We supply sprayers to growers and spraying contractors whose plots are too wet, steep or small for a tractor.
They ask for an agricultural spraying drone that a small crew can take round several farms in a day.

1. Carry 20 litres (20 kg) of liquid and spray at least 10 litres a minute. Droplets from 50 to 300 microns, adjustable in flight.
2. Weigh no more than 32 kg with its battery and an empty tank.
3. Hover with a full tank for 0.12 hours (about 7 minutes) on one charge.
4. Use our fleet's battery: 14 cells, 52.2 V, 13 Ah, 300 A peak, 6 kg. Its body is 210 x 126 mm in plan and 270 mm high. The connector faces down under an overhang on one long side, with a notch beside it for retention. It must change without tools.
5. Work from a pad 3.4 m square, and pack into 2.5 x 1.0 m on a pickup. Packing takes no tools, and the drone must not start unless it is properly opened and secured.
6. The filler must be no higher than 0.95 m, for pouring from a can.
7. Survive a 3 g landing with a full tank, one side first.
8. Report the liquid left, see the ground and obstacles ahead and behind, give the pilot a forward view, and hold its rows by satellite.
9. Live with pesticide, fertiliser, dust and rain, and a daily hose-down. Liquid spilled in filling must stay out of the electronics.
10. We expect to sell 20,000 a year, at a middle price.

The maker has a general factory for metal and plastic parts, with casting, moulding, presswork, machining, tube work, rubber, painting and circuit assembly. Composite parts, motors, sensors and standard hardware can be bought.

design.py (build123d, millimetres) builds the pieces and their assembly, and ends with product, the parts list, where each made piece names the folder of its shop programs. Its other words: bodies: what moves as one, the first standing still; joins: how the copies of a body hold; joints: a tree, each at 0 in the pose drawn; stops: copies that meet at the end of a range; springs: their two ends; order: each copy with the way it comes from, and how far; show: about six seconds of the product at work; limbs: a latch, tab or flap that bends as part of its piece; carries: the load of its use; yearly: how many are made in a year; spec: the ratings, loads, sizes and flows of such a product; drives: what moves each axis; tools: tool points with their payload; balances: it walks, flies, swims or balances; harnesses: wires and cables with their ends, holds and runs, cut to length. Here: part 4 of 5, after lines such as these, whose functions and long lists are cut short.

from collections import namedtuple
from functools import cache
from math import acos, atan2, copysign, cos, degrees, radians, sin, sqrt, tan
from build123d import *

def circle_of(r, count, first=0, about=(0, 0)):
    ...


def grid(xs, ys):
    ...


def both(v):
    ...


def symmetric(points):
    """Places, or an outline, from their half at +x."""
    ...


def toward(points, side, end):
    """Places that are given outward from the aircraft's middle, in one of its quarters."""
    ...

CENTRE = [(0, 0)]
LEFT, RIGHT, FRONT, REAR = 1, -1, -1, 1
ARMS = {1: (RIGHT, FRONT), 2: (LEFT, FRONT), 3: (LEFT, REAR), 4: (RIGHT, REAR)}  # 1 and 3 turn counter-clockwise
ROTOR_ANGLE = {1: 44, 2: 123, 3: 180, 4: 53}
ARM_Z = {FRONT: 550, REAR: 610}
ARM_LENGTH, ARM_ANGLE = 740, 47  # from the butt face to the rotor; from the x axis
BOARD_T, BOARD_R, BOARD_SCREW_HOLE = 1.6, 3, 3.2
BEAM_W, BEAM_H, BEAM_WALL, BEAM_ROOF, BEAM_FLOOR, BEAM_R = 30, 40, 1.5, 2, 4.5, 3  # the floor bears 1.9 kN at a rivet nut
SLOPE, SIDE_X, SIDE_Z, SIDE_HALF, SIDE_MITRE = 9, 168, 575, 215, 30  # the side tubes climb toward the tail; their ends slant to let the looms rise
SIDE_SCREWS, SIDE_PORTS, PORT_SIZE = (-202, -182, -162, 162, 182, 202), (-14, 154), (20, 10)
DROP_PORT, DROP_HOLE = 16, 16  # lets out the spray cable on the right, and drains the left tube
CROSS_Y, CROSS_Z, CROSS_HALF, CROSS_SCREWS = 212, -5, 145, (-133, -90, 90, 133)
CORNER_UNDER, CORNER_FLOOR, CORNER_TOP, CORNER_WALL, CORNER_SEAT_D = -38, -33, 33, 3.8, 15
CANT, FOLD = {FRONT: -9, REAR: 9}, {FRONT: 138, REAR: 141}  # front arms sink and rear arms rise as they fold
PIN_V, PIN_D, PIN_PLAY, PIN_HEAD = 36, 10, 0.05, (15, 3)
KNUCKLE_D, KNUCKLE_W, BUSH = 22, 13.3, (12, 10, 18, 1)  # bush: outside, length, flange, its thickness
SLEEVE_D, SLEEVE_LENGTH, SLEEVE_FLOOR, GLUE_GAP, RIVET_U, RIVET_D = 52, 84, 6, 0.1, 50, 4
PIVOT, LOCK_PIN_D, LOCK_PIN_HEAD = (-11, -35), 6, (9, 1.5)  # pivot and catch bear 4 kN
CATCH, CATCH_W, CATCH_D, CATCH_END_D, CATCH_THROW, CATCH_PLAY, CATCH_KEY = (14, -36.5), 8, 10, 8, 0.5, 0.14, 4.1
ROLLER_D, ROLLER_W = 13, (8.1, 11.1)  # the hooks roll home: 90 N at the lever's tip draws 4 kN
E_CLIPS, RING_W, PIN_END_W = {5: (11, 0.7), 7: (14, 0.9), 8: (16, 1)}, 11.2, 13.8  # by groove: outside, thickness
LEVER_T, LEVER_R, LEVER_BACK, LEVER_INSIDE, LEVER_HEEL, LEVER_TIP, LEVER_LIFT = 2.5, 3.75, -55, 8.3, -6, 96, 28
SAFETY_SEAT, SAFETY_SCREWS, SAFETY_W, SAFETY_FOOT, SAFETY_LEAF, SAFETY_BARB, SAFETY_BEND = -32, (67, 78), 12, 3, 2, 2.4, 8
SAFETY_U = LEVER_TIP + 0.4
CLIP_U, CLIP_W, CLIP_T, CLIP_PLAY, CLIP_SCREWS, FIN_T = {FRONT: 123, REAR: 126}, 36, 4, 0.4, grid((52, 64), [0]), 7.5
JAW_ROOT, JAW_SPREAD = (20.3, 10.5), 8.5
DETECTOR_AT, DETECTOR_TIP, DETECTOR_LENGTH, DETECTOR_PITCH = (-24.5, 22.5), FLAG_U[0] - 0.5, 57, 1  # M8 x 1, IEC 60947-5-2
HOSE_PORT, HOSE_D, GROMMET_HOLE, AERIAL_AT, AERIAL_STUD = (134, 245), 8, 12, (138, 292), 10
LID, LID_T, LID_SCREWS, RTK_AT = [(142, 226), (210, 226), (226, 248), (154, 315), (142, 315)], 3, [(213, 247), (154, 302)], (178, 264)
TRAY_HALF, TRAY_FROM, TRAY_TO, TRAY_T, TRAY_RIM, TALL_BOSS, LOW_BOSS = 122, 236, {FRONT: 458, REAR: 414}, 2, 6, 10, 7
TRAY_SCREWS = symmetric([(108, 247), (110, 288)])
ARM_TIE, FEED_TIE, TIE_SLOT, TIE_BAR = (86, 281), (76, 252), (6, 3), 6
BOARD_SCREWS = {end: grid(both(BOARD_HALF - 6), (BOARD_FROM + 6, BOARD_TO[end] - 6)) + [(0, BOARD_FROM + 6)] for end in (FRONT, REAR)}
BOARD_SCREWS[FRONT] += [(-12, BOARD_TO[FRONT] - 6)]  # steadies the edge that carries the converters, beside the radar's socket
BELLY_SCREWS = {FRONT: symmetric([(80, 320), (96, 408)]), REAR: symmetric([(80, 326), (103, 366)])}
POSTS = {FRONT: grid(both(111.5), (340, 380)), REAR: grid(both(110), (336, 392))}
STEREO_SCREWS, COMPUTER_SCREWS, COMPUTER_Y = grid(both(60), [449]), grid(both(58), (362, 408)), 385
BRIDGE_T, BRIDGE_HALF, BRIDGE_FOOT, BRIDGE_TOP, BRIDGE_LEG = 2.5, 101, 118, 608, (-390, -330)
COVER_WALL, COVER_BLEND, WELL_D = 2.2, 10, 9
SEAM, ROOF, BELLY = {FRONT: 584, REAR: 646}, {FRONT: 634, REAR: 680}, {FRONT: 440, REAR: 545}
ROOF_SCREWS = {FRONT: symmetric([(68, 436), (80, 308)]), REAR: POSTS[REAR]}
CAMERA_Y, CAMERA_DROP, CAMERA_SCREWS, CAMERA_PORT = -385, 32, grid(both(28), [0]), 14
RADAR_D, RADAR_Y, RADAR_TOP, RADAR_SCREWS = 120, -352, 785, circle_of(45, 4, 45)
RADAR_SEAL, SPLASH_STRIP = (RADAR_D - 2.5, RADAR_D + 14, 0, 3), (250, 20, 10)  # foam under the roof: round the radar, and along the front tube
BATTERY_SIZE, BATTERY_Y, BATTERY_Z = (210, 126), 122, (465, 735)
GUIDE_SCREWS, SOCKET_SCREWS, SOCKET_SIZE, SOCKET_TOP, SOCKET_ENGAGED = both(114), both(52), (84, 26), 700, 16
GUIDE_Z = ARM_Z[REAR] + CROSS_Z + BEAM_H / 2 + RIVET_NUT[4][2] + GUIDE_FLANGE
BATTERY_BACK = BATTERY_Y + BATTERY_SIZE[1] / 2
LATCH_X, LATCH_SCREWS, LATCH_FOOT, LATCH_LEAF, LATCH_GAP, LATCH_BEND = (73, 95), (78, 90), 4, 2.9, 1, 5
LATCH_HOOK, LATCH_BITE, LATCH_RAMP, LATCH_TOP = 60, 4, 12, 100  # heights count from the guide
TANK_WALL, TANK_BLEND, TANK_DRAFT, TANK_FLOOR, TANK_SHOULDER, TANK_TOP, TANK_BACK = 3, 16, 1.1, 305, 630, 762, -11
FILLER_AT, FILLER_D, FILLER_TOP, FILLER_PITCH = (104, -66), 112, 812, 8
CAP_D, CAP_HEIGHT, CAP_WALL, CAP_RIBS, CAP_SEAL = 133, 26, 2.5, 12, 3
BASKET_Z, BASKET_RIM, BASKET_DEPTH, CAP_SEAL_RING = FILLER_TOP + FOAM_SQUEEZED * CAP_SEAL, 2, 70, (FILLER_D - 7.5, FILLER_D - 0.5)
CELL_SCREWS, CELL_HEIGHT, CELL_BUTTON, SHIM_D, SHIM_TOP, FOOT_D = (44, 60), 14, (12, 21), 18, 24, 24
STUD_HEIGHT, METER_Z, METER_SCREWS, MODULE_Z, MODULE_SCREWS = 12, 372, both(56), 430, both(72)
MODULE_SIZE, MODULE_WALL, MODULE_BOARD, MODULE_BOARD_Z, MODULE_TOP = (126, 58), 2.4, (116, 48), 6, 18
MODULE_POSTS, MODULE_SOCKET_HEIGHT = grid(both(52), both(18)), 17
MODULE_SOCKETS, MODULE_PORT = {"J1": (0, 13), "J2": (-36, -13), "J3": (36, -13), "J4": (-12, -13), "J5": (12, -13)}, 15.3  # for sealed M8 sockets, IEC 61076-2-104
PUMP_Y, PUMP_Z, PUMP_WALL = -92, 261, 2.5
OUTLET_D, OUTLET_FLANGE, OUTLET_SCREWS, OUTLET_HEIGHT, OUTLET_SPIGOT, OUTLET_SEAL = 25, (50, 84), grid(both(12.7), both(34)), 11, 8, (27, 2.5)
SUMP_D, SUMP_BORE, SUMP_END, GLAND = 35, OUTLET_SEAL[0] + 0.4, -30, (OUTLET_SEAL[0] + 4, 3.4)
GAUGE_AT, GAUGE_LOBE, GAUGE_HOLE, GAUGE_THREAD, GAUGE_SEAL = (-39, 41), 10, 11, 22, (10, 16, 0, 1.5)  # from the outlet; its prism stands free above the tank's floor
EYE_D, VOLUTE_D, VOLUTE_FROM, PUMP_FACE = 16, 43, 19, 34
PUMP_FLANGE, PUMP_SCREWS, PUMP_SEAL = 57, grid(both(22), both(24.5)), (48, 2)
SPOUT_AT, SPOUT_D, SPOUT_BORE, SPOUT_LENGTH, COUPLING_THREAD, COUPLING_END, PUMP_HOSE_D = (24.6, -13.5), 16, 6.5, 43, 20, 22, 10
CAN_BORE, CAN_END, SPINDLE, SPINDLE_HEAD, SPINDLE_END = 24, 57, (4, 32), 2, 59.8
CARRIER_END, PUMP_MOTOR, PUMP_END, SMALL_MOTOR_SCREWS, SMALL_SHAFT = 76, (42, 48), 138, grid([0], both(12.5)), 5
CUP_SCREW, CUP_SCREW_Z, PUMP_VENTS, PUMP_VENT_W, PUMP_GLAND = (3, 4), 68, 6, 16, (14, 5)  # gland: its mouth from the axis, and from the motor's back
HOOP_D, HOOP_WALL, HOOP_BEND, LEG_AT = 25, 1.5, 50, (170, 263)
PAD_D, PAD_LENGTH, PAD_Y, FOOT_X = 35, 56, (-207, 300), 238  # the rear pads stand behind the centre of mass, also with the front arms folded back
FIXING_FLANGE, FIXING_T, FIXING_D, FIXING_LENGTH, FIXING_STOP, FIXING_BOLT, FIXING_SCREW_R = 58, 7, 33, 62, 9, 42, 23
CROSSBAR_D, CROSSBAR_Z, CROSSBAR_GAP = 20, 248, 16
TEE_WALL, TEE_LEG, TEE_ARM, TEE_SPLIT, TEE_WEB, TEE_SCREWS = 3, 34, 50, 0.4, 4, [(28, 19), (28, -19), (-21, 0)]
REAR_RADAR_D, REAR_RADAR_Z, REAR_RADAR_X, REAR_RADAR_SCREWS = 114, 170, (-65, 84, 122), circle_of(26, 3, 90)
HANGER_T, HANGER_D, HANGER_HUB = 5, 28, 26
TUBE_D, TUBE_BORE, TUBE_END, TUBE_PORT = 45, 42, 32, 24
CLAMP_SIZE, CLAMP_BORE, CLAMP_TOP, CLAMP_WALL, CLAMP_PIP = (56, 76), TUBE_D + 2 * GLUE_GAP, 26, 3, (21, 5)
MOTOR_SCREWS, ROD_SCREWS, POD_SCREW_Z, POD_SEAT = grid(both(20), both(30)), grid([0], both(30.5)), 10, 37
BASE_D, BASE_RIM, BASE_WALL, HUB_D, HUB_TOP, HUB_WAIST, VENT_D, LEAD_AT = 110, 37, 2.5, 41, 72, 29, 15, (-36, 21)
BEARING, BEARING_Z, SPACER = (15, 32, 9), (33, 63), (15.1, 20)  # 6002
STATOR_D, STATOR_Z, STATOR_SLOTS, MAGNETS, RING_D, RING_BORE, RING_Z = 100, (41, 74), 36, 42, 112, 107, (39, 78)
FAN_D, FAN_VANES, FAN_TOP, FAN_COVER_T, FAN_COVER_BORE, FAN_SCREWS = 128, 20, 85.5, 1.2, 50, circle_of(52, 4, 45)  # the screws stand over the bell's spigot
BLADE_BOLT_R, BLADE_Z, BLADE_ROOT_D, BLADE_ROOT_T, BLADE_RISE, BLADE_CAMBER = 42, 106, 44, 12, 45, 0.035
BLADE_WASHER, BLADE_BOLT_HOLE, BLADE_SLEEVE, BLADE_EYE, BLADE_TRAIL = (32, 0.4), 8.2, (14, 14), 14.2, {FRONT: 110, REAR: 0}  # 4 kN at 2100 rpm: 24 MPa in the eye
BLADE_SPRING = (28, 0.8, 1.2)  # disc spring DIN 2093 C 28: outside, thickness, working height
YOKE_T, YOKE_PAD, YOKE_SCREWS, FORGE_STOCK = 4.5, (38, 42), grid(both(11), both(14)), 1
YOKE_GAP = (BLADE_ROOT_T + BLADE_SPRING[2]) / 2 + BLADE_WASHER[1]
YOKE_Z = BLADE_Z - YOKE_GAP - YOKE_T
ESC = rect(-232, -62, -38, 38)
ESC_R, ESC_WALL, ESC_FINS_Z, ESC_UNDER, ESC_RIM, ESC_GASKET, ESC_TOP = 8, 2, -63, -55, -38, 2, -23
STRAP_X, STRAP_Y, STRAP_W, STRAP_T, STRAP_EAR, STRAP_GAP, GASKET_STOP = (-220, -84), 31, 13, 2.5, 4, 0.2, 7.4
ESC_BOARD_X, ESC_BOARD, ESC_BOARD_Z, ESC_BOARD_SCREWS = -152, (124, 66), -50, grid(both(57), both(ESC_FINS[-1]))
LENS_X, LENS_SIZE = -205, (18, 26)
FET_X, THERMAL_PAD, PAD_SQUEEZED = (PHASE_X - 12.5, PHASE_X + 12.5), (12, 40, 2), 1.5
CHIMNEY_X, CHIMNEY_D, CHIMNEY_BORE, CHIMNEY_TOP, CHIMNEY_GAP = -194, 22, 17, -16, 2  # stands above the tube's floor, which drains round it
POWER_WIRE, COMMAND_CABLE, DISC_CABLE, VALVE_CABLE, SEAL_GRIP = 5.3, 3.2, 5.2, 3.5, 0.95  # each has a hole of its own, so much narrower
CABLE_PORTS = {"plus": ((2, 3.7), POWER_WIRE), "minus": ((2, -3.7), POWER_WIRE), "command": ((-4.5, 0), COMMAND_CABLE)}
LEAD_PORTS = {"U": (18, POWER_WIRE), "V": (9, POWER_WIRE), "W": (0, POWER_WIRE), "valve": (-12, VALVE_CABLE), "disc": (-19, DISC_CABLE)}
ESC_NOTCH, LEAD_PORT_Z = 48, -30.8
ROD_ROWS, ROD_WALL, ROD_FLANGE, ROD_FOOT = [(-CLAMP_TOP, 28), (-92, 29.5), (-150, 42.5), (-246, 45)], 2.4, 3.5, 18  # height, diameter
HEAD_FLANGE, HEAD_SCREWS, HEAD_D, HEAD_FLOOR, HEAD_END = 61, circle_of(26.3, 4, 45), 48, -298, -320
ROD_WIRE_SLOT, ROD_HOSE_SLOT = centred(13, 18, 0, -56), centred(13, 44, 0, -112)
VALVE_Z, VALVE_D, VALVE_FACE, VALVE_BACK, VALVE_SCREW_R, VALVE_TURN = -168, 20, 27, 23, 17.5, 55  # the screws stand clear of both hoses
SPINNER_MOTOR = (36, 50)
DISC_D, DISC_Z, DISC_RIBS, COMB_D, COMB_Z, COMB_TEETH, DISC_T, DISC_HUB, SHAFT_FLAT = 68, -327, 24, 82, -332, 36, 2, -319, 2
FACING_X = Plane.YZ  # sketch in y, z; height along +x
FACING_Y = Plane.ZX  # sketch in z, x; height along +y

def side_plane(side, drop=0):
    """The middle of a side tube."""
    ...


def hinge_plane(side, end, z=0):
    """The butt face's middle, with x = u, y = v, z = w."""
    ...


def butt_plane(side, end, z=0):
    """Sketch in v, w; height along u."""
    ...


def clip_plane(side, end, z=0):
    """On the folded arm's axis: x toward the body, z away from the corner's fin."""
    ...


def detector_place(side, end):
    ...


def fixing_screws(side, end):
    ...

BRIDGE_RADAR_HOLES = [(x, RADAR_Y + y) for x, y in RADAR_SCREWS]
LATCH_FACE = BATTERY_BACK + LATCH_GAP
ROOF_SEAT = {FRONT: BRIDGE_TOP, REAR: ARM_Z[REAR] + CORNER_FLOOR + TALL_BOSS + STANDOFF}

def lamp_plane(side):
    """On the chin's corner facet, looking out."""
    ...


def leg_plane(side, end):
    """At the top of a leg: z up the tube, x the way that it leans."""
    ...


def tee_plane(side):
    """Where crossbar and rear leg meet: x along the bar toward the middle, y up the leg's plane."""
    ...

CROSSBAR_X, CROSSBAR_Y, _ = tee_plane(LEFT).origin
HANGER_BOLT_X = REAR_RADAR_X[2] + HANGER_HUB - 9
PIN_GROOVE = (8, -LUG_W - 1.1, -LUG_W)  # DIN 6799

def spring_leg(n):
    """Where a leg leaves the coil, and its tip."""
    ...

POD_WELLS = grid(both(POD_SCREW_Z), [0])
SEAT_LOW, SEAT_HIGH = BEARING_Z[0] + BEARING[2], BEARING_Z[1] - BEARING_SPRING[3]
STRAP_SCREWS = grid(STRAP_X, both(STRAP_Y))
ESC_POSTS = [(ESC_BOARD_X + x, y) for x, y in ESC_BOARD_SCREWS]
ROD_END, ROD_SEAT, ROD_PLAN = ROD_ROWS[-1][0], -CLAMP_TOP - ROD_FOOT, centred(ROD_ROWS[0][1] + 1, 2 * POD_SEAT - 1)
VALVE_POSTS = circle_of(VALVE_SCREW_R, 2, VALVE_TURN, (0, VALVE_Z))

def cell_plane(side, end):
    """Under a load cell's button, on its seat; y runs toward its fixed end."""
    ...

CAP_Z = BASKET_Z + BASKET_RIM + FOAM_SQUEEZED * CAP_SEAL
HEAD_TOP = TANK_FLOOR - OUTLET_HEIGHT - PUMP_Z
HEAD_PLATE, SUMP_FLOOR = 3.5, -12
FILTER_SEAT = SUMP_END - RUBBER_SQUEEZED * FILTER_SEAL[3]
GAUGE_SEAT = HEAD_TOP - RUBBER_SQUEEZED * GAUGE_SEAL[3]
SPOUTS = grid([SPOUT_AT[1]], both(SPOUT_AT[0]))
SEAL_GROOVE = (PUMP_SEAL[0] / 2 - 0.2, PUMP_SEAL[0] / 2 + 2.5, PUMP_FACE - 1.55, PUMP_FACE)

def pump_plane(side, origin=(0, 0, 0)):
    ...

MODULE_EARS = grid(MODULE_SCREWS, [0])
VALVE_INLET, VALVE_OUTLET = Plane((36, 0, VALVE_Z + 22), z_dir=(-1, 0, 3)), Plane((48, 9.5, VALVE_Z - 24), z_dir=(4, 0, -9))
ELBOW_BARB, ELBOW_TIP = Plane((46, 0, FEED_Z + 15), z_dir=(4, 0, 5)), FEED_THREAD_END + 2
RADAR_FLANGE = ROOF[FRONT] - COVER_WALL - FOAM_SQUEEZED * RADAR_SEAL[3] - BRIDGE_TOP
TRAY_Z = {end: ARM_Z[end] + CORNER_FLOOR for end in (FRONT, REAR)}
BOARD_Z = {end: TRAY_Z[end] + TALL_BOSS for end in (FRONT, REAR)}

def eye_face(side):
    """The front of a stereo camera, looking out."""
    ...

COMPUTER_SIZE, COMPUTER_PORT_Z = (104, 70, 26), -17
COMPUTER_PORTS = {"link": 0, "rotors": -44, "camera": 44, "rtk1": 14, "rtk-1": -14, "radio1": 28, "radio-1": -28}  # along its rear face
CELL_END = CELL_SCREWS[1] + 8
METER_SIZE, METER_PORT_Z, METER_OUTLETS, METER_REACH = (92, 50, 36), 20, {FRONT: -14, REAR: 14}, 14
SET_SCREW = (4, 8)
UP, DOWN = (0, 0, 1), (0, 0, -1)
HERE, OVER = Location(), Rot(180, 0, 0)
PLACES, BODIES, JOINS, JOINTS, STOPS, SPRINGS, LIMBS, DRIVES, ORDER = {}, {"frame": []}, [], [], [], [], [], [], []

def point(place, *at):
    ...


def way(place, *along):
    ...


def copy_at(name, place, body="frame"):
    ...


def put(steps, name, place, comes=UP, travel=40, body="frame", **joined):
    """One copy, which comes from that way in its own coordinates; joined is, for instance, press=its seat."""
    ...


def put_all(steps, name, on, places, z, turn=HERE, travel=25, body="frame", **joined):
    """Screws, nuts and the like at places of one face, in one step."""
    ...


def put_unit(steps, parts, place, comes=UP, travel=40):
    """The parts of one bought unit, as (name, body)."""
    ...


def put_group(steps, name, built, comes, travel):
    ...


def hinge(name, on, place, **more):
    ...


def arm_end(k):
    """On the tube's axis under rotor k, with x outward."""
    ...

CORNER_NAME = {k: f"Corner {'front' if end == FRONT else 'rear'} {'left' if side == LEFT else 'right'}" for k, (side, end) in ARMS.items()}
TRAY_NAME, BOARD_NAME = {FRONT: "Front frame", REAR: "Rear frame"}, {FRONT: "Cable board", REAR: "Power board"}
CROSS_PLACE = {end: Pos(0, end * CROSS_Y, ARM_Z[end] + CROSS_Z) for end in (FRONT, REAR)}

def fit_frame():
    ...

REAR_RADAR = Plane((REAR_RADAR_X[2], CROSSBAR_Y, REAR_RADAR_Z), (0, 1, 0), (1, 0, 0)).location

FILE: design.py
def fit_landing_gear():
    gear, bar = [], Pos(0, CROSSBAR_Y, CROSSBAR_Z)
    put(gear, "Crossbar", bar)
    put(gear, "Radar hanger", REAR_RADAR, travel=90)
    put_all(gear, "Screw M4x35", bar * FACING_Y.location, [(0, HANGER_BOLT_X)], HANGER_D / 2, travel=40)
    put_all(gear, "Lock nut M4", bar * FACING_Y.location, [(0, HANGER_BOLT_X)], -HANGER_D / 2, OVER)
    put_unit(gear, [("Rear radar base", "frame"), ("Rear radar", "frame")], REAR_RADAR, DOWN)
    put_all(gear, "Screw M4x12", REAR_RADAR, REAR_RADAR_SCREWS, HANGER_T)
    for side, name in ((LEFT, "Left hoop"), (RIGHT, "Right hoop")):
        tee = tee_plane(side).location
        put(gear, "Tee half A", tee)
        shod = []
        hoop = put(shod, name, HERE)
        for y in PAD_Y:
            shod.append({"put": [copy_at("Foot pad", Pos(side * FOOT_X, y, PAD_D / 2) * FACING_Y.location)], "along": hoop})
            JOINS.append([shod[-1]["put"][0], hoop, "press"])
        put_group(gear, name.lower(), shod, way(tee, *DOWN), 20)
        put(gear, "Tee half B", tee * OVER)
        put_all(gear, "Screw M4x16", tee, TEE_SCREWS, TEE_WEB)
        put_all(gear, "Lock nut M4", tee, TEE_SCREWS, -TEE_WEB, OVER)
        for end, fixing in ((FRONT, "Front leg fixing"), (REAR, "Rear leg fixing")):
            place = leg_plane(side, end).location
            put(gear, fixing, place, travel=70)
            put_all(gear, "Screw M5x40", place * FACING_Y.location, [(-FIXING_BOLT, 0)], FIXING_D / 2 - 0.15, travel=45)
            put_all(gear, "Lock nut M5", place * FACING_Y.location, [(-FIXING_BOLT, 0)], 0.15 - FIXING_D / 2, OVER)
    put_group(ORDER, "landing gear", gear, DOWN, 100)
    for side, end in ARMS.values():
        put_all(ORDER, "Screw M5x12", HERE, fixing_screws(side, end), TRAY_Z[end])


COMPUTER = Pos(0, -COMPUTER_Y, TRAY_Z[FRONT])
CAMERA = Pos(0, CAMERA_Y, BELLY[FRONT])
SOCKET = Pos(0, CROSS_Y, GUIDE_Z)
LID_Z = ARM_Z[REAR] + CORNER_TOP


def fit_electrics():
    for end in (FRONT, REAR):
        put(ORDER, TRAY_NAME[end], Pos(0, 0, TRAY_Z[end]), travel=80)
        put_all(ORDER, "Screw M5x12", HERE, toward(TRAY_SCREWS, LEFT, end), ARM_Z[end] + CORNER_UNDER, OVER)
        put(ORDER, BOARD_NAME[end], Pos(0, 0, BOARD_Z[end]))
        put_all(ORDER, "Screw M3x8", HERE, toward(BOARD_SCREWS[end], LEFT, end), BOARD_Z[end] + BOARD_T)
    put(ORDER, "Flight computer", COMPUTER, DOWN)
    put_all(ORDER, "Screw M4x10", HERE, toward(COMPUTER_SCREWS, LEFT, FRONT), TRAY_Z[FRONT] - 3, OVER)
    stereo = put(ORDER, "Stereo module", HERE)
    put_all(ORDER, "Screw M4x10", HERE, toward(STEREO_SCREWS, LEFT, FRONT), BOARD_Z[FRONT] + 3)
    put(ORDER, "Battery guide", Pos(0, 0, GUIDE_Z), travel=80)
    put_all(ORDER, "Screw M4x12", SOCKET, grid(GUIDE_SCREWS, [0]), 0)
    put(ORDER, "Battery socket", SOCKET)
    put_all(ORDER, "Screw M4x16", SOCKET, grid(SOCKET_SCREWS, [0]), 4)
    put_all(ORDER, "Radio antenna", HERE, toward(symmetric([AERIAL_AT]), LEFT, FRONT), ARM_Z[FRONT] + CORNER_UNDER)
    ORDER[-1]["from"] = list(DOWN)
    for side in (LEFT, RIGHT):
        put(ORDER, "Camera lens", eye_face(side).offset(-4).location, glue=stereo)  # comes bonded in the module
        for end in (FRONT, REAR):
            place = cell_plane(side, end).location
            cell = put(ORDER, "Load cell", place)
            put_all(ORDER, "Screw M4x25", place, grid([0], CELL_SCREWS), CELL_HEIGHT, travel=30)
            put(ORDER, "Cell shim", place, press=cell)


def build_motor(k):
    steps, bell_steps, at, arm, rotor = [], [], arm_end(k), f"arm {k}", f"rotor {k}"
    spin = Pos(at.position) * Rot(0, 0, ROTOR_ANGLE[k])
    base = put(steps, "Motor base", at, body=arm)
    put(steps, "Motor grommet", at * Pos(*LEAD_AT, CLAMP_TOP), body=arm, snap=base)
    for z, comes in zip(BEARING_Z, (DOWN, UP)):
        if comes == UP:
            put(steps, "Bearing spacer", at, body=rotor)
            put(steps, "Bearing spring", at * Pos(0, 0, SEAT_HIGH), body=arm)
        outer, _ = put_unit(steps, [("Bearing outer", arm), ("Bearing inner", rotor)], at * Pos(0, 0, z), comes)
        if comes == DOWN:
            JOINS.append([outer, base, "press"])
    stator = put(steps, "Stator", at, travel=45, body=arm, glue=base)
    bell = put(bell_steps, "Motor bell", spin, body=rotor)
    magnets = put(bell_steps, "Magnet ring", spin, DOWN, body=rotor, glue=bell)
    put(bell_steps, "Motor shaft", spin, travel=70, body=rotor, press=bell)
    put(bell_steps, "Fan cover", spin * Pos(0, 0, FAN_TOP), body=rotor)
    put_all(bell_steps, "Screw M3x6", spin, FAN_SCREWS, FAN_TOP + FAN_COVER_T, body=rotor)
    put_group(steps, f"bell {k}", bell_steps, UP, 60)
    put(steps, "Shaft washer", spin * Pos(0, 0, BEARING_Z[0]) * OVER, body=rotor)
    put_all(steps, "Screw M6x12", spin, CENTRE, BEARING_Z[0] - 1.6, OVER, body=rotor)
    hinge(rotor, arm, spin if k % 2 else spin * OVER)
    DRIVES.append({"joint": rotor, "by": [stator, magnets], "rated": 9, "peak": 18, "speed": 12600})  # 48 rpm/V is 0.2 N m/A: 45 A and 90 A; the rotor takes all 4 kW at 2100 rpm
    return steps


def build_atomizer(k):
    steps, at, arm, spinner = [], arm_end(k), f"arm {k}", f"atomizer {k}"
    put(steps, "Atomizer head", at, body=arm)
    motor = put_unit(steps, [("Atomizer motor", arm), ("Atomizer rotor", spinner)], at * Pos(0, 0, HEAD_FLOOR), travel=100)
    put_all(steps, "Screw M3x8", at, SMALL_MOTOR_SCREWS, HEAD_FLOOR - ROD_WALL, OVER, body=arm)
    put(steps, "Feed elbow", at, (1, 0, 0), body=arm)
    put(steps, "Atomizer disc", at, DOWN, body=spinner)
    put(steps, "Atomizer comb", at, DOWN, body=spinner)
    put_all(steps, "Lock nut M5", at, CENTRE, COMB_Z, OVER, body=spinner)
    hinge(spinner, arm, at * Pos(0, 0, HEAD_FLOOR))
    DRIVES.append({"joint": spinner, "by": motor, "rated": 0.11, "peak": 0.2, "speed": 72000})  # 3 L/min takes 0.1 N m at full speed
    return steps


def build_controller(k):
    """It lies open beside the arm while its lugs are screwed on; the arm's cable then slides back into the tube."""
    steps, at, arm = [], arm_end(k), f"arm {k}"
    case = put(steps, "Controller case", at, body=arm)
    put(steps, "Lamp lens", at * Pos(LENS_X, 0, ESC_UNDER), DOWN, body=arm, glue=case)
    put_all(steps, "Thermal pad", at * Pos(ESC_BOARD_X, 0), grid(FET_X, [0]), ESC_BOARD_Z, body=arm, glue=case)  # only tacky, and pinched by the board
    put(steps, "Controller board", at * Pos(ESC_BOARD_X, 0, ESC_BOARD_Z), body=arm)
    put_all(steps, "Screw M3x8", at, ESC_POSTS, ESC_BOARD_Z + BOARD_T, body=arm)
    put(steps, "Controller gasket", at * Pos(0, 0, ESC_RIM), body=arm)
    lid = []
    tray = put(lid, "Controller tray", at, body=arm)
    put(lid, "Cable seal", at * Pos(CHIMNEY_X, 0), DOWN, 30, arm, press=tray)
    put(lid, "Lead seal", at, DOWN, 20, arm, press=tray)
    put_group(steps, f"controller lid {k}", lid, UP, 30)
    return steps


def fit_arm(k):
    (side, end), steps, at, arm, lock = ARMS[k], [], arm_end(k), f"arm {k}", f"lock {k}"
    joint, corner_copy = hinge_plane(side, end, ARM_Z[end]).location, CORNER_NAME[k] + "-1"
    root = put(steps, "Root connector", joint, body=arm)
    for turn in (HERE, OVER):
        put(steps, "Hinge bush", joint * Pos(0, PIN_V) * turn * Pos(0, 0, KNUCKLE_W), body=arm, press=root)
    catch = put(steps, "Catch pin", joint * Pos(*CATCH), body=arm)
    for turn in (HERE, OVER):
        end_of_pin = joint * Pos(CATCH[0], CATCH[1] + CATCH_THROW) * turn
        roller = put(steps, "Catch roller", end_of_pin * Pos(0, 0, ROLLER_W[0]), travel=10, body=arm)
        put(steps, "E-clip 7", end_of_pin * Pos(0, 0, RING_W + 0.02), (-1, 0, 0), 20, arm, snap=catch)
    put(steps, "Set screw", joint * Pos(CATCH[0], CATCH[1] - (CATCH_D - CATCH_PLAY) / 2 - SET_SCREW[1]) * Rot(90, 0, 0), body=arm)
    fit_safety_catch(steps, k, joint)
    tube = put(steps, "Left arm tube" if side == LEFT else "Right arm tube", at, (1, 0, 0), 90, arm, glue=root)
    for turn in (HERE, OVER):
        put(steps, "Blind rivet", joint * turn * Pos(RIVET_U, 0, SLEEVE_D / 2), body=arm)
        put(steps, "Motor clamp", at * turn, body=arm, glue=tube)
    put_group(steps, f"motor {k}", build_motor(k), UP, 40)
    put_all(steps, "Cap screw M6x65", at, MOTOR_SCREWS, -CLAMP_TOP - 2, OVER, 75, arm)
    steps.insert(-1, {"put": [copy_at("Washer M6", at * Pos(x, y, -CLAMP_TOP) * OVER, arm) for x, y in MOTOR_SCREWS], "from": list(DOWN), "travel": 10})
    put(steps, "Spray rod", at, DOWN, body=arm)
    put_all(steps, "Screw M4x25", at, ROD_SCREWS, ROD_SEAT, OVER, 30, arm)
    put(steps, "Spray valve", at, (1, 0, 0), body=arm)
    put_all(steps, "Tapping screw 2.9x9.5", at * FACING_X.location, VALVE_POSTS, VALVE_FACE + 2.5, body=arm)
    put_group(steps, f"head {k}", build_atomizer(k), DOWN, 40)
    for x, y in HEAD_SCREWS:
        steps.append({"put": [copy_at("Tapping screw 2.9x13", at * Pos(x, y, ROD_END + ROD_FLANGE), arm)], "path": [[0, 0, 20], way(at, 0, copysign(120, y), 0)]})
    put_group(steps, f"controller {k}", build_controller(k), DOWN, 40)
    for x in STRAP_X:
        put(steps, "Controller strap", at * Pos(x, 0, 0), body=arm)
    put_all(steps, "Cap screw M4x50", at, STRAP_SCREWS, STRAP_EAR, travel=55, body=arm)
    for name, out in (("Pod half A", 1), ("Pod half B", -1)):
        put(steps, name, at, (0, out, 0), 80, arm)
        put_all(steps, "Screw M4x10", at * FACING_Y.location, POD_WELLS, out * (POD_SEAT + COVER_WALL), HERE if out > 0 else OVER, 50, arm)
    put_group(ORDER, f"whole arm {k}", steps, way(joint, 1, 0, 0), 60)
    for turn, out in ((HERE, 1), (OVER, -1)):
        put(ORDER, "Wave washer", joint * Pos(0, PIN_V) * turn * Pos(0, 0, KNUCKLE_W + BUSH[3]), (0, out, 0), 25)
    pin = joint * Pos(0, PIN_V) * (HERE if way(joint, *UP)[2] > 0 else OVER)
    put(ORDER, "Hinge pin", pin, travel=70)
    clip = pin * Pos(0, 0, PIN_GROOVE[1] + 0.05) * Rot(0, 0, 180)
    put(ORDER, "E-clip", clip, (-1, 0, 0), 20, snap=f"Hinge pin-{k}")
    pivot = joint * Pos(*PIVOT)
    spring = put(ORDER, "Lock spring", pivot, (0, -1, 0), 30)
    lever = put(ORDER, "Lock lever", joint, (0, -1, 0), 35, lock)
    pin = pivot * (HERE if way(joint, *UP)[2] > 0 else OVER)
    put(ORDER, "Lock pin", pin)
    put(ORDER, "E-clip 5", pin * OVER * Pos(0, 0, RING_W + 0.02) * Rot(0, 0, -copysign(90, way(joint, *UP)[2])), (-1, 0, 0), 25, snap=f"Lock pin-{k}")
    hinge(lock, "frame", pivot * OVER, range=[0, LEVER_LIFT], after={f"safety {k}": SAFETY_BEND}, holds_by=[f"Safety catch-{k}", lever])
    STOPS.append({"joint": lock, "at": 0, "between": [lever, root]})
    STOPS.append({"joint": lock, "at": LEVER_LIFT, "between": [lever, corner_copy]})
    SPRINGS.append({"copy": spring, "from": ["frame", point(pivot, *spring_leg(0)[1])], "to": [lock, point(pivot, *spring_leg(1)[1])]})
    first = ready_to_fold(k) | (ready_to_fold(5 - k) | {f"arm {5 - k}": FOLD[FRONT]} if end == REAR else {})
    # The lever holds the arm open; folded, the clip holds it, and between the two a hand
    hinge(arm, "frame", joint * Pos(0, PIN_V), range=[0, FOLD[end]], after=first, holds_by=[lever, roller])
    STOPS.append({"joint": arm, "at": 0, "between": [root, corner_copy]})
    STOPS.append({"joint": arm, "at": FOLD[end], "between": [tube, fit_clip(k)]})


def fit_safety_catch(steps, k, joint):
    arm, leaf = f"arm {k}", SAFETY_SEAT - SAFETY_FOOT - 1.5
    catch = put(steps, "Safety catch", joint, (0, -1, 0), 20, arm)
    put_all(steps, "Screw M3x8", joint * FACING_Y.location, grid([0], SAFETY_SCREWS), SAFETY_SEAT - SAFETY_FOOT, OVER, 35, arm)
    LIMBS.append({"name": f"safety {k}", "of": catch, "box": [[LEVER_TIP - 5, LEVER_BACK - 20, -SAFETY_W], [LEVER_TIP + 10, leaf, SAFETY_W]],
                  "at": point(joint, SAFETY_U + SAFETY_LEAF / 2, leaf, 0), "axis": way(joint, *UP), "range": [0, SAFETY_BEND]})


def fit_clip(k):
    place = clip_plane(*ARMS[k], ARM_Z[ARMS[k][1]]).location
    clip = put(ORDER, "Arm clip", place, travel=10)
    ORDER.append({"put": [copy_at("Screw M4x10", place * Pos(*at, CLIP_T)) for at in CLIP_SCREWS], "path": [way(place, 0, 0, 22), [0, 0, -120]]})
    for name, out in zip(jaws(k), (1, -1)):
        near, far = sorted((out * JAW_ROOT[1], out * 30))
        LIMBS.append({"name": name, "of": clip, "box": [[-30, near, -1], [30, far, CLIP_W + 1]],
                      "at": point(place, JAW_ROOT[0], out * JAW_ROOT[1], CLIP_W / 2), "axis": way(place, 0, 0, -out), "range": [0, JAW_SPREAD]})
    return clip


def jaws(k, spread=JAW_SPREAD):
    return {f"jaw {k}{letter}": spread for letter in "ab"}


def ready_to_fold(k):
    """The safety catch is pushed aside, the lever is lifted, and both blades lie together: outward at the rear, and trailing at the front."""
    x, y, _ = way(arm_end(k), 1, 0, 0)
    turn = (degrees(atan2(y, x)) - 90 - ROTOR_ANGLE[k]) * (1 if k % 2 else -1) + BLADE_TRAIL[ARMS[k][1]]
    return {f"safety {k}": SAFETY_BEND, f"lock {k}": LEVER_LIFT, f"rotor {k}": round(turn % 360), f"blade {k}a": 90, f"blade {k}b": -90} | jaws(k)


def fit_rotor(k):
    steps, rotor, spin = [], f"rotor {k}", Pos(arm_end(k).position) * Rot(0, 0, ROTOR_ANGLE[k])
    bolts, root = grid(both(BLADE_BOLT_R), [0]), BLADE_Z + BLADE_SPRING[2] / 2
    put(steps, "Blade clamp", spin * Pos(0, 0, YOKE_Z), body=rotor)
    put_all(steps, "Blade spring", spin, bolts, BLADE_Z - YOKE_GAP, body=rotor)
    washers = put_all(steps, "Blade washer", spin, bolts, BLADE_Z - YOKE_GAP + BLADE_SPRING[2], body=rotor)
    for letter, angle, washer in zip("ab", (0, 180), washers):
        place = spin * Rot(0, 0, angle) * Pos(BLADE_BOLT_R, 0, root)
        shots, body, hand = [], f"blade {k}{letter}", "CCW" if k % 2 else "CW"
        spar = put(shots, f"Blade spar {hand}", place, body=body)
        blade = put(shots, f"Blade {hand}", place, body=body, overmould=spar)
        put_group(steps, f"moulded {body}", shots, UP, 40)
        hinge(body, rotor, place, range=[-90, 90], holds_by=[washer, blade])  # no stop: a folded blade can swing a little further
    put_all(steps, "Blade washer", spin, bolts, root + BLADE_ROOT_T / 2, body=rotor)
    put_all(steps, "Blade sleeve", spin, bolts, BLADE_Z - YOKE_GAP, body=rotor)
    put(steps, "Blade clamp", spin * Pos(0, 0, 2 * BLADE_Z - YOKE_Z) * OVER, DOWN, body=rotor)
    put_all(steps, "Screw M8x30", spin, bolts, 2 * BLADE_Z - YOKE_Z, travel=35, body=rotor)
    put_all(steps, "Blade nut", spin, bolts, YOKE_Z, OVER, body=rotor)
    put_group(ORDER, f"propeller {k}", steps, UP, 30)
    put_all(ORDER, "Screw M5x35", spin, YOKE_SCREWS, 2 * BLADE_Z - YOKE_Z, travel=40, body=rotor)


def fit_covers():
    for side, turn in ((LEFT, Pos(0, 0, LID_Z)), (RIGHT, Pos(0, 0, LID_Z + LID_T) * Rot(0, 180, 0))):
        steps, at = [], toward([RTK_AT], side, REAR)
        put(steps, "Corner lid", turn)
        put_all(steps, "RTK antenna", HERE, at, LID_Z + LID_T)
        put_all(steps, "Antenna nut", HERE, at, LID_Z, OVER)
        put_group(ORDER, f"lid {3 if side == LEFT else 4}", steps, UP, 40)
        put_all(ORDER, "Screw M4x10", HERE, toward(LID_SCREWS, side, REAR), LID_Z + LID_T)
    steps, deck = [], Pos(0, 0, BRIDGE_TOP)
    bridge = put(steps, "Radar bridge", deck)
    put_all(steps, "Clinch nut", deck, toward(ROOF_SCREWS[FRONT], LEFT, FRONT), -BRIDGE_T, OVER, press=bridge)
    base, _ = put_unit(steps, [("Front radar base", "frame"), ("Front radar", "frame")], deck * Pos(0, RADAR_Y))
    put(steps, "Radar seal", deck * Pos(0, RADAR_Y, RADAR_FLANGE), travel=170, press=base)
    put_all(steps, "Screw M4x10", deck, BRIDGE_RADAR_HOLES, -BRIDGE_T, OVER)
    put_group(ORDER, "radar", steps, UP, 100)
    put_all(ORDER, "Screw M4x10", HERE, toward(POSTS[FRONT], LEFT, FRONT), BOARD_Z[FRONT] + BRIDGE_T)
    put(ORDER, "Splash strip", CROSS_PLACE[FRONT] * Pos(0, 1, (BEAM_H + SPLASH_STRIP[1]) / 2) * Plane.XZ.location, (0, 1, 0), 20, glue="Front tube-1")
    put_all(ORDER, "Standoff", HERE, POSTS[REAR], BOARD_Z[REAR])
    steps = []
    belly = put(steps, "Nose belly", HERE)
    for side in (LEFT, RIGHT):
        put(steps, "Spotlight", lamp_plane(side).location, snap=belly)
    gimbal = [copy_at("Camera yoke", CAMERA), copy_at("Camera head", CAMERA * Pos(0, 0, -CAMERA_DROP), "camera")]
    steps.append({"put": gimbal, "from": list(DOWN), "travel": 20})
    put_all(steps, "Screw M4x10", CAMERA, CAMERA_SCREWS, COVER_WALL)
    hinge("camera", "frame", CAMERA * Pos(0, 0, -CAMERA_DROP) * FACING_X.location, range=[-15, 90])
    DRIVES.append({"joint": "camera", "by": gimbal, "rated": 0.05, "peak": 0.1, "speed": 300})
    put_group(ORDER, "chin", steps, DOWN, 150)
    put(ORDER, "Tail belly", HERE, DOWN, 110)
    for end, name in ((FRONT, "Nose roof"), (REAR, "Tail roof")):
        put_all(ORDER, "Screw M4x8", HERE, toward(BELLY_SCREWS[end], LEFT, end), TRAY_Z[end] - COVER_WALL, OVER, 90)
        put(ORDER, name, HERE, travel=210)
        put_all(ORDER, "Screw M4x8", HERE, toward(ROOF_SCREWS[end], LEFT, end), ROOF_SEAT[end] + COVER_WALL, travel=40)


PUMPS = Pos(0, PUMP_Y, PUMP_Z)
METER, MODULE = (Plane((0, TANK_BACK + STUD_HEIGHT, z), (-1, 0, 0), (0, 1, 0)).location for z in (METER_Z, MODULE_Z))

def fit_pump(steps, side):
    at, pump, wet, wheel, dry = PUMPS * pump_plane(side).location, "left pump" if side == LEFT else "right pump", [], [], []
    put(steps, "Pump seal", at * Pos(0, 0, (SEAL_GROOVE[2] + PUMP_FACE) / 2))
    spindle = put(wet, "Pump spindle", at * Pos(0, 0, SPINDLE_END - SPINDLE[1]))
    impeller = put(wheel, "Impeller", at, body=pump)
    put(wheel, "Inner magnet", at, body=pump, glue=impeller)
    put_group(wet, pump + " wheel", wheel, way(at, *UP), 45)
    put(wet, "Pump can", at, glue=spindle)
    put_group(steps, pump + " wet end", wet, way(at, *UP), 30)
    aft = at * Rot(0, 0, 0 if side == LEFT else 180)
    put(dry, "Motor carrier", aft)
    motor = put_unit(dry, [("Pump motor", "frame"), ("Pump rotor", pump)], aft * Pos(0, 0, CARRIER_END))
    put_all(dry, "Screw M3x8", aft, SMALL_MOTOR_SCREWS, CARRIER_END - PUMP_WALL, OVER, 50)
    cup = put(dry, "Magnet cup", aft, DOWN, body=pump)
    put_all(dry, "Cup screw", aft * FACING_X.location, [(0, CUP_SCREW_Z)], SHAFT_FLAT + CUP_SCREW[1], body=pump)
    put(dry, "Outer magnet", at, DOWN, body=pump, glue=cup)
    put_group(steps, pump + " drive", dry, way(at, *UP), 35)
    put(steps, "Pump cover", at, travel=100)
    put_all(steps, "Screw M3x16", at, PUMP_SCREWS, PUMP_FACE + 3 * PUMP_WALL)
    for x, y in PUMP_SCREWS:
        steps.append({"put": [copy_at("Lock nut M3", at * Pos(x, y, PUMP_FACE - HEAD_PLATE) * OVER)], "path": [way(at, 0, 0, -8), way(at, copysign(150, x), 0, 0)]})
    hinge(pump, "frame", at * Pos(0, 0, CARRIER_END) * (HERE if side == LEFT else OVER))  # both sweep toward their spouts
    DRIVES.append({"joint": pump, "by": motor, "rated": 0.08, "peak": 0.15, "speed": 48000})


def fit_tank():
    steps, module, floor = [], [], Pos(0, PUMP_Y, TANK_FLOOR)
    tank = put(steps, "Tank", HERE)
    for n, (side, end) in enumerate(grid((LEFT, RIGHT), (FRONT, REAR)), 1):  # feet and studs are hot-plate welded
        put(steps, "Front tank foot" if end == FRONT else "Rear tank foot", cell_plane(side, end).location, DOWN, weld=tank, rests=f"Cell shim-{n}")
    for on, screws in ((METER, METER_SCREWS), (MODULE, MODULE_SCREWS)):
        put_all(steps, "Tank stud", on, grid(screws, [0]), -STUD_HEIGHT, weld=tank)
    flange = put(steps, "Outlet flange", floor, DOWN, weld=tank)
    put_all(steps, "Insert M4", floor, OUTLET_SCREWS, -OUTLET_HEIGHT, OVER, press=flange)
    put(steps, "Gauge seal", PUMPS * Pos(*GAUGE_AT, HEAD_TOP) * OVER)
    put(steps, "Level gauge", PUMPS * Pos(*GAUGE_AT, GAUGE_SEAT) * OVER)
    put(steps, "Outlet seal", PUMPS * Pos(0, 0, HEAD_TOP - GLAND[1] / 2), DOWN, press=flange)
    put(steps, "Pump head", PUMPS, DOWN)
    put_all(steps, "Screw M4x12", PUMPS, OUTLET_SCREWS, HEAD_TOP - HEAD_PLATE, OVER, 70)
    put(steps, "Filter seal", PUMPS * Pos(0, 0, SUMP_END) * OVER)
    put(steps, "Suction filter", PUMPS * Pos(0, 0, FILTER_SEAT), DOWN, 70)
    for side in (LEFT, RIGHT):
        fit_pump(steps, side)
    put_all(steps, "Hose coupling", PUMPS * FACING_Y.location, SPOUTS, SPOUT_LENGTH)
    put(steps, "Flow meter", METER)
    put_all(steps, "Tapping screw 4.2x13", METER, grid(METER_SCREWS, [0]), 3, travel=45)
    base = put(module, "Spray module base", MODULE)
    put(module, "Spray board", MODULE * Pos(0, 0, MODULE_BOARD_Z))
    put(module, "Spray module cover", MODULE, weld=base)
    put_group(steps, "spray module", module, way(MODULE, *UP), 30)
    put_all(steps, "Tapping screw 4.2x13", MODULE, MODULE_EARS, MODULE_WALL)
    put_group(ORDER, "tank", steps, UP, 480)
    steps = []
    basket = put(steps, "Filler strainer", Pos(*FILLER_AT, BASKET_Z))
    put(steps, "Cap seal", Pos(*FILLER_AT, BASKET_Z - CAP_SEAL), DOWN, 80, press=basket, rests=tank)  # stretched on, as in the cap
    put_group(ORDER, "strainer", steps, UP, 80)
    steps = []
    cap = put(steps, "Filler cap", Pos(*FILLER_AT, CAP_Z), body="cap")
    put(steps, "Cap seal", Pos(*FILLER_AT, CAP_Z - CAP_SEAL), DOWN, body="cap", press=cap)
    put(steps, "Vent valve", Pos(*FILLER_AT, CAP_Z), DOWN, body="cap", snap=cap)
    put_group(ORDER, "lined cap", steps, UP, 40)
    ORDER[-1] |= {"lead": FILLER_PITCH, "at": [*FILLER_AT, CAP_Z]}
    JOINTS.append({"name": "cap", "type": "screw", "on": "frame", "moves": "cap", "at": [*FILLER_AT, CAP_Z], "axis": list(UP), "pitch": FILLER_PITCH, "range": [0, 1080], "comes_out": True})


def fit_battery():
    put(ORDER, "Battery", HERE, travel=320, body="battery")
    latch = put(ORDER, "Battery latch", Pos(0, 0, GUIDE_Z), (0, 1, 0), 8)
    put_all(ORDER, "Screw M4x16", SOCKET, grid(LATCH_SCREWS, [0]), LATCH_FOOT)
    root = LATCH_FOOT + 2
    LIMBS.append({"name": "latch", "of": latch, "box": [[LATCH_X[0] - 1, BATTERY_BACK - 10, root], [LATCH_X[1] + 1, CROSS_Y, LATCH_TOP + 1]],
                  "at": [sum(LATCH_X) / 2, LATCH_FACE + LATCH_LEAF / 2, GUIDE_Z + root], "axis": [-1, 0, 0], "range": [0, LATCH_BEND]})
    JOINTS.append({"name": "battery", "type": "slide", "on": "frame", "moves": "battery", "at": [0, BATTERY_Y, GUIDE_Z], "axis": list(UP), "range": [0, 320], "comes_out": True,
                   "after": {"latch": LATCH_BEND}, "holds_by": "hand"})


fit_frame()
fit_landing_gear()
fit_electrics()
for number in ARMS:
    fit_arm(number)
fit_tank()
fit_covers()
for number in ARMS:
    fit_rotor(number)
fit_battery()
JOINTS.sort(key=lambda joint: ("frame", "arm", "rotor").index(joint["on"].split()[0]))


# ---------------------------------------------------------------- harnesses and hoses
#          cable board, which has the front arms' outlets. 26 A for each rotor's controller, and 77 A for seconds for any one of them; the flight
#          computer reads the pack's current, and holds the sum under 280 A. The battery's switch cuts all of it.
#          Each controller drives its motor's three phases, feeds its atomizer through a 5 A fuse, and switches its valve.
#          5 A fuse on the cable board -> spray board -> a 3 A fuse for each pump.
# 12 V     two fused converters of 3.3 A on the cable board; A feeds the flight computer (with stereo module, camera and antennas) through a diode,
#          and B stands by behind two in series. A also feeds the board's processor, the four arm detectors through a 0.25 A fuse, and the rear radar
#          through a 2 A fuse; B feeds the front radar and both spotlights through a 4 A fuse. If A fails, the spotlights go out with the processor.
#          1 A on each controller (gate drivers, valve, lamp), and on the spray board (flow meter, level gauge).
# 3.3 V    on each board with a processor; that of the cable board excites the four load cells.
# Signals  one CAN bus for the four controllers alone, backed by a throttle line to each; a second for cable board, spray board, radars and battery.
#          Both run at 250 kbit/s, which bears the arms' stubs.
HARNESSES = []
CABLE_BOARD, POWER_BOARD, SPRAY_BOARD = "Cable board-1", "Power board-1", "Spray board-1"
BUS, AUX, ROTOR_AMPS, PHASE_AMPS = ["CANH", "CANL"], ["AUXH", "AUXL"], 26, 37
ROTOR_LINES, TAIL_LINES = [*BUS, *(f"PWM{k}" for k in ARMS)], ["+12VD", "GND", *BUS, *AUX, "LOCK3", "LOCK4", "PWM3", "PWM4"]
COLOURS = ("red", "black", "white", "blue", "yellow", "green", "grey", "brown", "orange", "violet")
IN_TURN, M8_PINS = range(1, 11), (1, 3, 4, 2)  # IEC 61076-2-104: plus, minus, then the signals
OUT_X, IN_X, AFT, AHEAD = (1, 0, 0), (-1, 0, 0), (0, 1, 0), (0, -1, 0)


def harness(name, after, ends, runs, holds=None, wires=(), cables=()):
    HARNESSES.append({"name": name, "after": after, "ends": ends, "holds": holds or {}, "runs": runs, "wires": list(wires), "cables": list(cables)})


def jack(board, ref, **more):
    return {"board": board, "ref": ref, **more}


def port(copy, by, place, at, out, **more):
    return {"on": copy, "by": by, "at": point(place, *at), "out": way(place, *out), **more}


def hold(place, at, along, **more):
    return {"at": point(place, *at), "along": way(place, *along), **more}


def led(place, *points):
    return [point(place, *at) for at in points]


def led_in(side, end, *points):
    """Points in one quarter of the frame: outward from the middle, and up from that arm's axis."""
    return [[side * x, end * y, ARM_Z[end] + z] for x, y, z in points]


def tray_tie(side, end, at, bundle, **more):
    return {"tie": TRAY_NAME[end] + "-1", "at": led_in(side, end, (*at, CORNER_FLOOR + TRAY_T + bundle / 2))[0], "along": list(OUT_X), **more}


def cable(kind, d, a, b, nets=(), amps=0.1, pins=(IN_TURN, IN_TURN)):
    colours = COLOURS[2:] if nets and nets[0] in BUS + AUX else COLOURS
    cores = [[net, str(here), str(there), colour, amps if n < 2 else 0.05] for n, (net, colour, here, there) in enumerate(zip(nets, colours, *pins))]
    return {"kind": kind, "d": d, "from": a, "to": b} | ({"cores": cores} if cores else {})


def power_pair(a, plus, minus, amps):
    """From an XT90, whose second contact is plus."""
    return [["VBAT", f"{a}.2", plus, "AWG10 silicone red", amps], ["GND", f"{a}.1", minus, "AWG10 silicone black", amps]]


def hose(name, after, a, b, run, holds=None, d=HOSE_D, bore=5, colour="black"):
    harness(name, after, {"a": a, "b": b}, [["a", *run, "b"]], holds, cables=[cable(f"{colour} PU hose {d}x{bore}", d, "a", "b")])


def single_cable(name, after, a, b, run, kind, d, nets=(), amps=0.1, holds=None, pins=(IN_TURN, IN_TURN)):
    harness(name, after, {"a": a, "b": b}, [["a", *run, "b"]], holds, cables=[cable(kind, d, "a", "b", nets, amps, pins)])


def computer_port(name, by):
    return port("Flight computer-1", by, COMPUTER, (COMPUTER_PORTS[name], COMPUTER_SIZE[1] / 2, COMPUTER_PORT_Z), AFT, keyed="coloured sleeve")


def through_seal(k, lead):
    return hold(arm_end(k), (ESC[1][0] - 1, LEAD_PORTS[lead][0], LEAD_PORT_Z), OUT_X, by=f"Lead seal-{k}")


def in_controller(k, ref, **more):
    """Fitted while its lid is off."""
    return jack(f"Controller board-{k}", ref, fitted_in_place=True, after=f"Controller gasket-{k}", **more)


def lug(k, ref, out):
    return in_controller(k, ref, by="ring M4", out=way(arm_end(k), *out))


def stalk_cable(k, name, ref, end, cores, length, aside, mm2, nets, amps, pins):
    """Its jacket ends inside the controller's seal. It is fed down the rod, and plugged in before the unit is fitted."""
    at, (y, d) = arm_end(k), LEAD_PORTS[name]
    way_down = led(at, (-32, aside, ROD_SEAT - 5), (-12, aside, ROD_WIRE_SLOT[0][1] + 8), (-4, aside, -82))
    harness(f"{name.capitalize()} cable {k}", f"@controller {k}",
            {"plug": in_controller(k, ref), "jacket": hold(at, (ESC[1][0] - 31, y, LEAD_PORT_Z), OUT_X, by="strip", body=f"arm {k}"), "unit": end},
            [["plug", *cores, "jacket", 30, "seal", length, *way_down, "unit"]], {"seal": through_seal(k, name)},
            [[net, f"plug.{n}", f"jacket.{n}", f"{mm2} mm2 {colour}", amps if n < 3 else 0.05] for n, net, colour in zip(IN_TURN, nets, COLOURS)],
            [cable(f"{len(nets)}x{mm2} cable", d, "jacket", "unit", nets, amps, (IN_TURN, pins))])


def module_port(ref, leaves):
    return port(SPRAY_BOARD, "M8 4", MODULE, (*MODULE_SOCKETS[ref], MODULE_BOARD_Z + BOARD_T + MODULE_SOCKET_HEIGHT), UP, exit=list(leaves), keyed="coloured sleeve")


def wire_arm(k):
    (side, end), at = ARMS[k], arm_end(k)
    board, hung, closed, n = BOARD_NAME[end] + "-1", f"Hinge pin-{k}", f"@controller {k}", (side == RIGHT) + (end == REAR)
    butt, chimney = butt_plane(side, end, ARM_Z[end]).location, at * Pos(CHIMNEY_X, 0, (ESC_TOP - ESC_WALL + CHIMNEY_TOP) / 2)
    harness(f"Arm cable {k}", closed,
            {"outlet": jack(board, f"J{3 + n}", after=hung), "bus": jack(board, f"J{5 + n}", after=hung, keyed="coloured sleeve"),
             "plus": lug(k, "J1", IN_X), "minus": lug(k, "J2", IN_X), "command": in_controller(k, "J6")},
            [["outlet", 53, "frame"], ["bus", 120, *led_in(side, end, (80, 340, 8), (66, 305, -4)), "frame"],
             {"via": ["frame", 675, *led_in(side, end, (120, 277, -14), (160, 274, -14)), *led(at, (-ARM_LENGTH, 0, -8), (-450, 0, -8)), "fork"], "cover": "braid"},
             *(["fork", 77, f"{lead} seal", inside, lead] for lead, inside in zip(CABLE_PORTS, (39, 39, 21)))],
            {"frame": tray_tie(side, end, ARM_TIE, 11, after=hung), "fork": hold(at, (CHIMNEY_X - 60, 0, -6), OUT_X)}
            | {f"{lead} seal": hold(chimney, (*place, 0), DOWN, by=f"Cable seal-{k}") for lead, (place, _) in CABLE_PORTS.items()},
            power_pair("outlet", "plus.1", "minus.1", ROTOR_AMPS), [cable("3x0.08 twisted flex", COMMAND_CABLE, "bus", "command", [*BUS, f"PWM{k}>THROTTLE"])])
    single_cable(f"Detector lead {k}", board, port(f"Arm detector-{k}", "lead", butt, (*detector_place(side, end), DETECTOR_TIP - DETECTOR_LENGTH), DOWN), jack(board, f"J{7 + n}"),
                 [118, *led_in(side, end, (135, 278, 14), (104, 292, -8)), "tray", 90, *led_in(side, end, (92, 352, 4))], "3x0.14 cable", 3, ["+12VD", "GND", f"LOCK{k}"], 0.01,
                 holds={"tray": hold(HERE, led_in(side, end, (98, 316, CORNER_FLOOR + TRAY_T + 1.6))[0], AFT, by="tape", on=TRAY_NAME[end] + "-1")})
    tails = {str(pin): point(at, x, y, STATOR_Z[0] - 3) for pin, (x, y) in enumerate(circle_of(3.2, 3, 0, LEAD_AT), 1)}
    harness(f"Motor leads {k}", closed,
            {"motor": port(f"Stator-{k}", "lead", at, (*LEAD_AT, STATOR_Z[0] - 3), DOWN, pins=tails)} | {phase: lug(k, f"J{ref}", OUT_X) for ref, phase in enumerate("UVW", 3)},
            [["motor", 43, "bunch"], *(["bunch", outside, f"{phase} seal", inside, phase] for phase, outside, inside in zip("UVW", (43, 47, 53), (49, 50, 53)))],
            {"bunch": hold(at, (LEAD_AT[0] - 1, TUBE_D / 2 + 7, -4), DOWN)} | {f"{phase} seal": through_seal(k, phase) for phase in "UVW"},
            [[phase, f"{phase}.1", f"motor.{pin}", "AWG10 silicone black", PHASE_AMPS] for pin, phase in enumerate("UVW", 1)])
    stalk_cable(k, "disc", "J7", port(f"Atomizer motor-{k}", "M8 4", at, (0, 0, HEAD_FLOOR + SPINNER_MOTOR[1]), UP), [78, *led(at, (-148, -18, -30), (-110, -17, -30))], 240, -2,
                0.34, ["VDISC", "0V", "DISC_PWM", "DISC_SPEED"], 3.2, M8_PINS)
    stalk_cable(k, "valve", "J8", port(f"Spray valve-{k}", "M5 2", at, (VALVE_BACK, 0, VALVE_Z), IN_X, exit=list(UP)), [98, *led(at, (-165, -14, -30), (-110, -11, -29))], 180, 3,
                0.14, ["+12V", "VALVE"], 0.25, IN_TURN)
    outlet = (-side * (METER_SIZE[0] / 2 + METER_REACH), METER_OUTLETS[end], METER_PORT_Z)
    round_tank = [(135, -8, -185), (158, 90, -160), (148, 205, -110)] if end == FRONT else [(118, 45, -215), (134, 150, -175), (134, 228, -110)]
    hose(f"Arm hose {k}", f"Spray valve-{k}", port("Flow meter-1", "fitting", METER, outlet, (-side, 0, 0), after="@tank"), port(f"Spray valve-{k}", "fitting", at * VALVE_INLET.location, (0, 0, 0), UP),
         [{FRONT: 415, REAR: 375}[end], *led_in(side, end, *round_tank), "corner", 1065, *led_in(side, end, (140, 247, 0), (165, 260, 14)),
          *led(at, (-ARM_LENGTH, 0, 8), (-450, 0, 10), (CHIMNEY_X, 0, 14), (-40, 0, 12), (2, 0, -22), (6, 0, -76), (21, 0, -112))],
         {"corner": {"by": f"Hose grommet-{k}", "at": led_in(side, end, (*HOSE_PORT, (CORNER_UNDER + CORNER_FLOOR) / 2))[0], "along": list(UP), "after": hung}})
    hose(f"Stalk hose {k}", f"@head {k}", port(f"Spray valve-{k}", "fitting", at * VALVE_OUTLET.location, (0, 0, 0), UP),
         port(f"Feed elbow-{k}", "fitting", at * ELBOW_BARB.location, (0, 0, 0), UP), [111], colour="white")


def wire_side(side):
    """The loom in one side tube: a feed, two load cells and a positioning antenna; the rear radar on the left; the tail's signals and the spray module on the right."""
    n, tube, name = side == RIGHT, side_plane(side).location, "Left" if side == LEFT else "Right"
    ends = {"tail": jack(POWER_BOARD, f"J{2 + n}"), "nose": jack(CABLE_BOARD, f"J{1 + n}"), "receiver": computer_port(f"rtk{side}", "SMA"),
            "antenna": port(f"RTK antenna-{1 + n}", "lead", HERE, (side * RTK_AT[0], RTK_AT[1], LID_Z + LID_T - 12), DOWN)}
    holds = {"rear tie": tray_tie(side, REAR, FEED_TIE, 11), "front tie": tray_tie(side, FRONT, FEED_TIE, 14), "mouth": hold(tube, (0, SIDE_HALF - 18, 7), AFT),
             "rear fork": hold(tube, (0, SIDE_PORTS[1] - 46, -6), AFT), "front fork": hold(tube, (0, SIDE_PORTS[0] - 46, -6), AFT),
             "fan": hold(HERE, led_in(side, FRONT, (40, 312, 16))[0], AFT)}
    runs = [["tail", 100, "rear tie"],
            {"via": ["rear tie", 167, *led_in(side, REAR, (118, 260, -17), (152, 259, -8), (166, 232, 9)), "mouth", 93, "rear fork", 170, "front fork",
                     {LEFT: 300, RIGHT: 290}[side], *led(tube, (0, -162, 5), (0, -200, 8)), *led_in(side, FRONT, (166, 232, 3), (152, 260, -11), (118, 261, -16)), "front tie"], "cover": "tape"},
            ["front tie", 100, "nose"], ["front tie", 100, *led_in(side, FRONT, (40, 270, -8)), "fan"],
            ["antenna", 84, "mouth"], ["front tie", 135, *led_in(side, FRONT, (36, 262, -24), (16, 285, -40)), "receiver"]]
    cables = [cable("RG178 coax", 1.8, "antenna", "receiver")]
    for cell, where, end, slot in ((1 + 2 * n, "front", FRONT, SIDE_PORTS[0]), (2 + 2 * n, "rear", REAR, SIDE_PORTS[1])):
        ends[f"{where} cell"] = port(f"Load cell-{cell}", "M5 4", cell_plane(side, end).location, (0, CELL_END, CELL_HEIGHT / 2 + 1), AFT)
        ends[f"{where} scale"] = jack(CABLE_BOARD, f"J{8 + cell}", keyed="coloured sleeve")
        runs += [[f"{where} cell", 95, *led(tube, (0, slot, BEAM_H / 2 - 2), (0, slot - 6, 0)), f"{where} fork"], ["fan", 88, f"{where} scale"]]
        cables.append(cable("4x0.08 screened cable", 3, f"{where} cell", f"{where} scale", ["+3V3", "GND", f"CELL{cell}P", f"CELL{cell}N"]))
    if side == LEFT:
        leg = leg_plane(side, REAR).location
        ends |= {"radar": port("Rear radar base-1", "M8 4", REAR_RADAR, (0, 0, 8), UP, fitted_in_place=True), "echo": jack(CABLE_BOARD, "J14", keyed="coloured sleeve")}
        holds |= {tie: hold(leg, (-HOOP_D / 2 - 2.4, 0, -down), UP, tie="Left hoop-1") for tie, down in (("ankle", 270), ("knee", 130))}
        runs += [["radar", 184, "ankle", 142, "knee", 283, *led_in(side, REAR, (*AERIAL_AT, -60), (*AERIAL_AT, -30), (155, 265, 4), (168, 232, 12)), "mouth"], ["fan", 85, "echo"]]
        cables.append(cable("4x0.22 twisted pair cable", 4.4, "radar", "echo", ["+12VT", "GND", *AUX], 1, (M8_PINS, IN_TURN)))
    else:
        ends |= {"gather": jack(POWER_BOARD, "J10"), "read": jack(CABLE_BOARD, "J13"), "fuse": jack(CABLE_BOARD, "J19"), "spray": module_port("J1", IN_X) | {"after": "@tank"}}
        runs += [["gather", 180, *led_in(side, REAR, (44, 350, 14), (42, 280, -4)), "rear tie"], ["fan", 85, "read"],
                 ["front tie", 185, *led_in(side, FRONT, (24, 268, -4), (6, 325, 22)), "fuse"],
                 ["front fork", 345, *led(tube, (0, DROP_PORT - 22, 4), (0, DROP_PORT, -BEAM_H / 2)), [-150, 30, 475], "spray"]]
        cables += [cable("10x0.14 twisted pair cable", 5.4, "gather", "read", TAIL_LINES),
                   cable("4x0.5 twisted pair cable", 5.6, "fuse", "spray", ["VSPRAY>VBAT", "GND", *AUX], 3.1, (IN_TURN, M8_PINS))]
    harness(f"{name} loom", "Cell shim-4", ends, runs, holds, power_pair("tail", "nose.2", "nose.1", ROTOR_AMPS + 3), cables)
    single_cable(f"{name} radio lead", "Cell shim-4", port(f"Radio antenna-{1 + n}", "lead", HERE, led_in(side, FRONT, (*AERIAL_AT, CORNER_UNDER + AERIAL_STUD))[0], UP), computer_port(f"radio{side}", "SMA"),
                 [200, *led_in(side, FRONT, (122, 296, -4), (70, 296, 2), (38, 290, -18), (30, 300, -44))], "RG178 coax", 1.8)
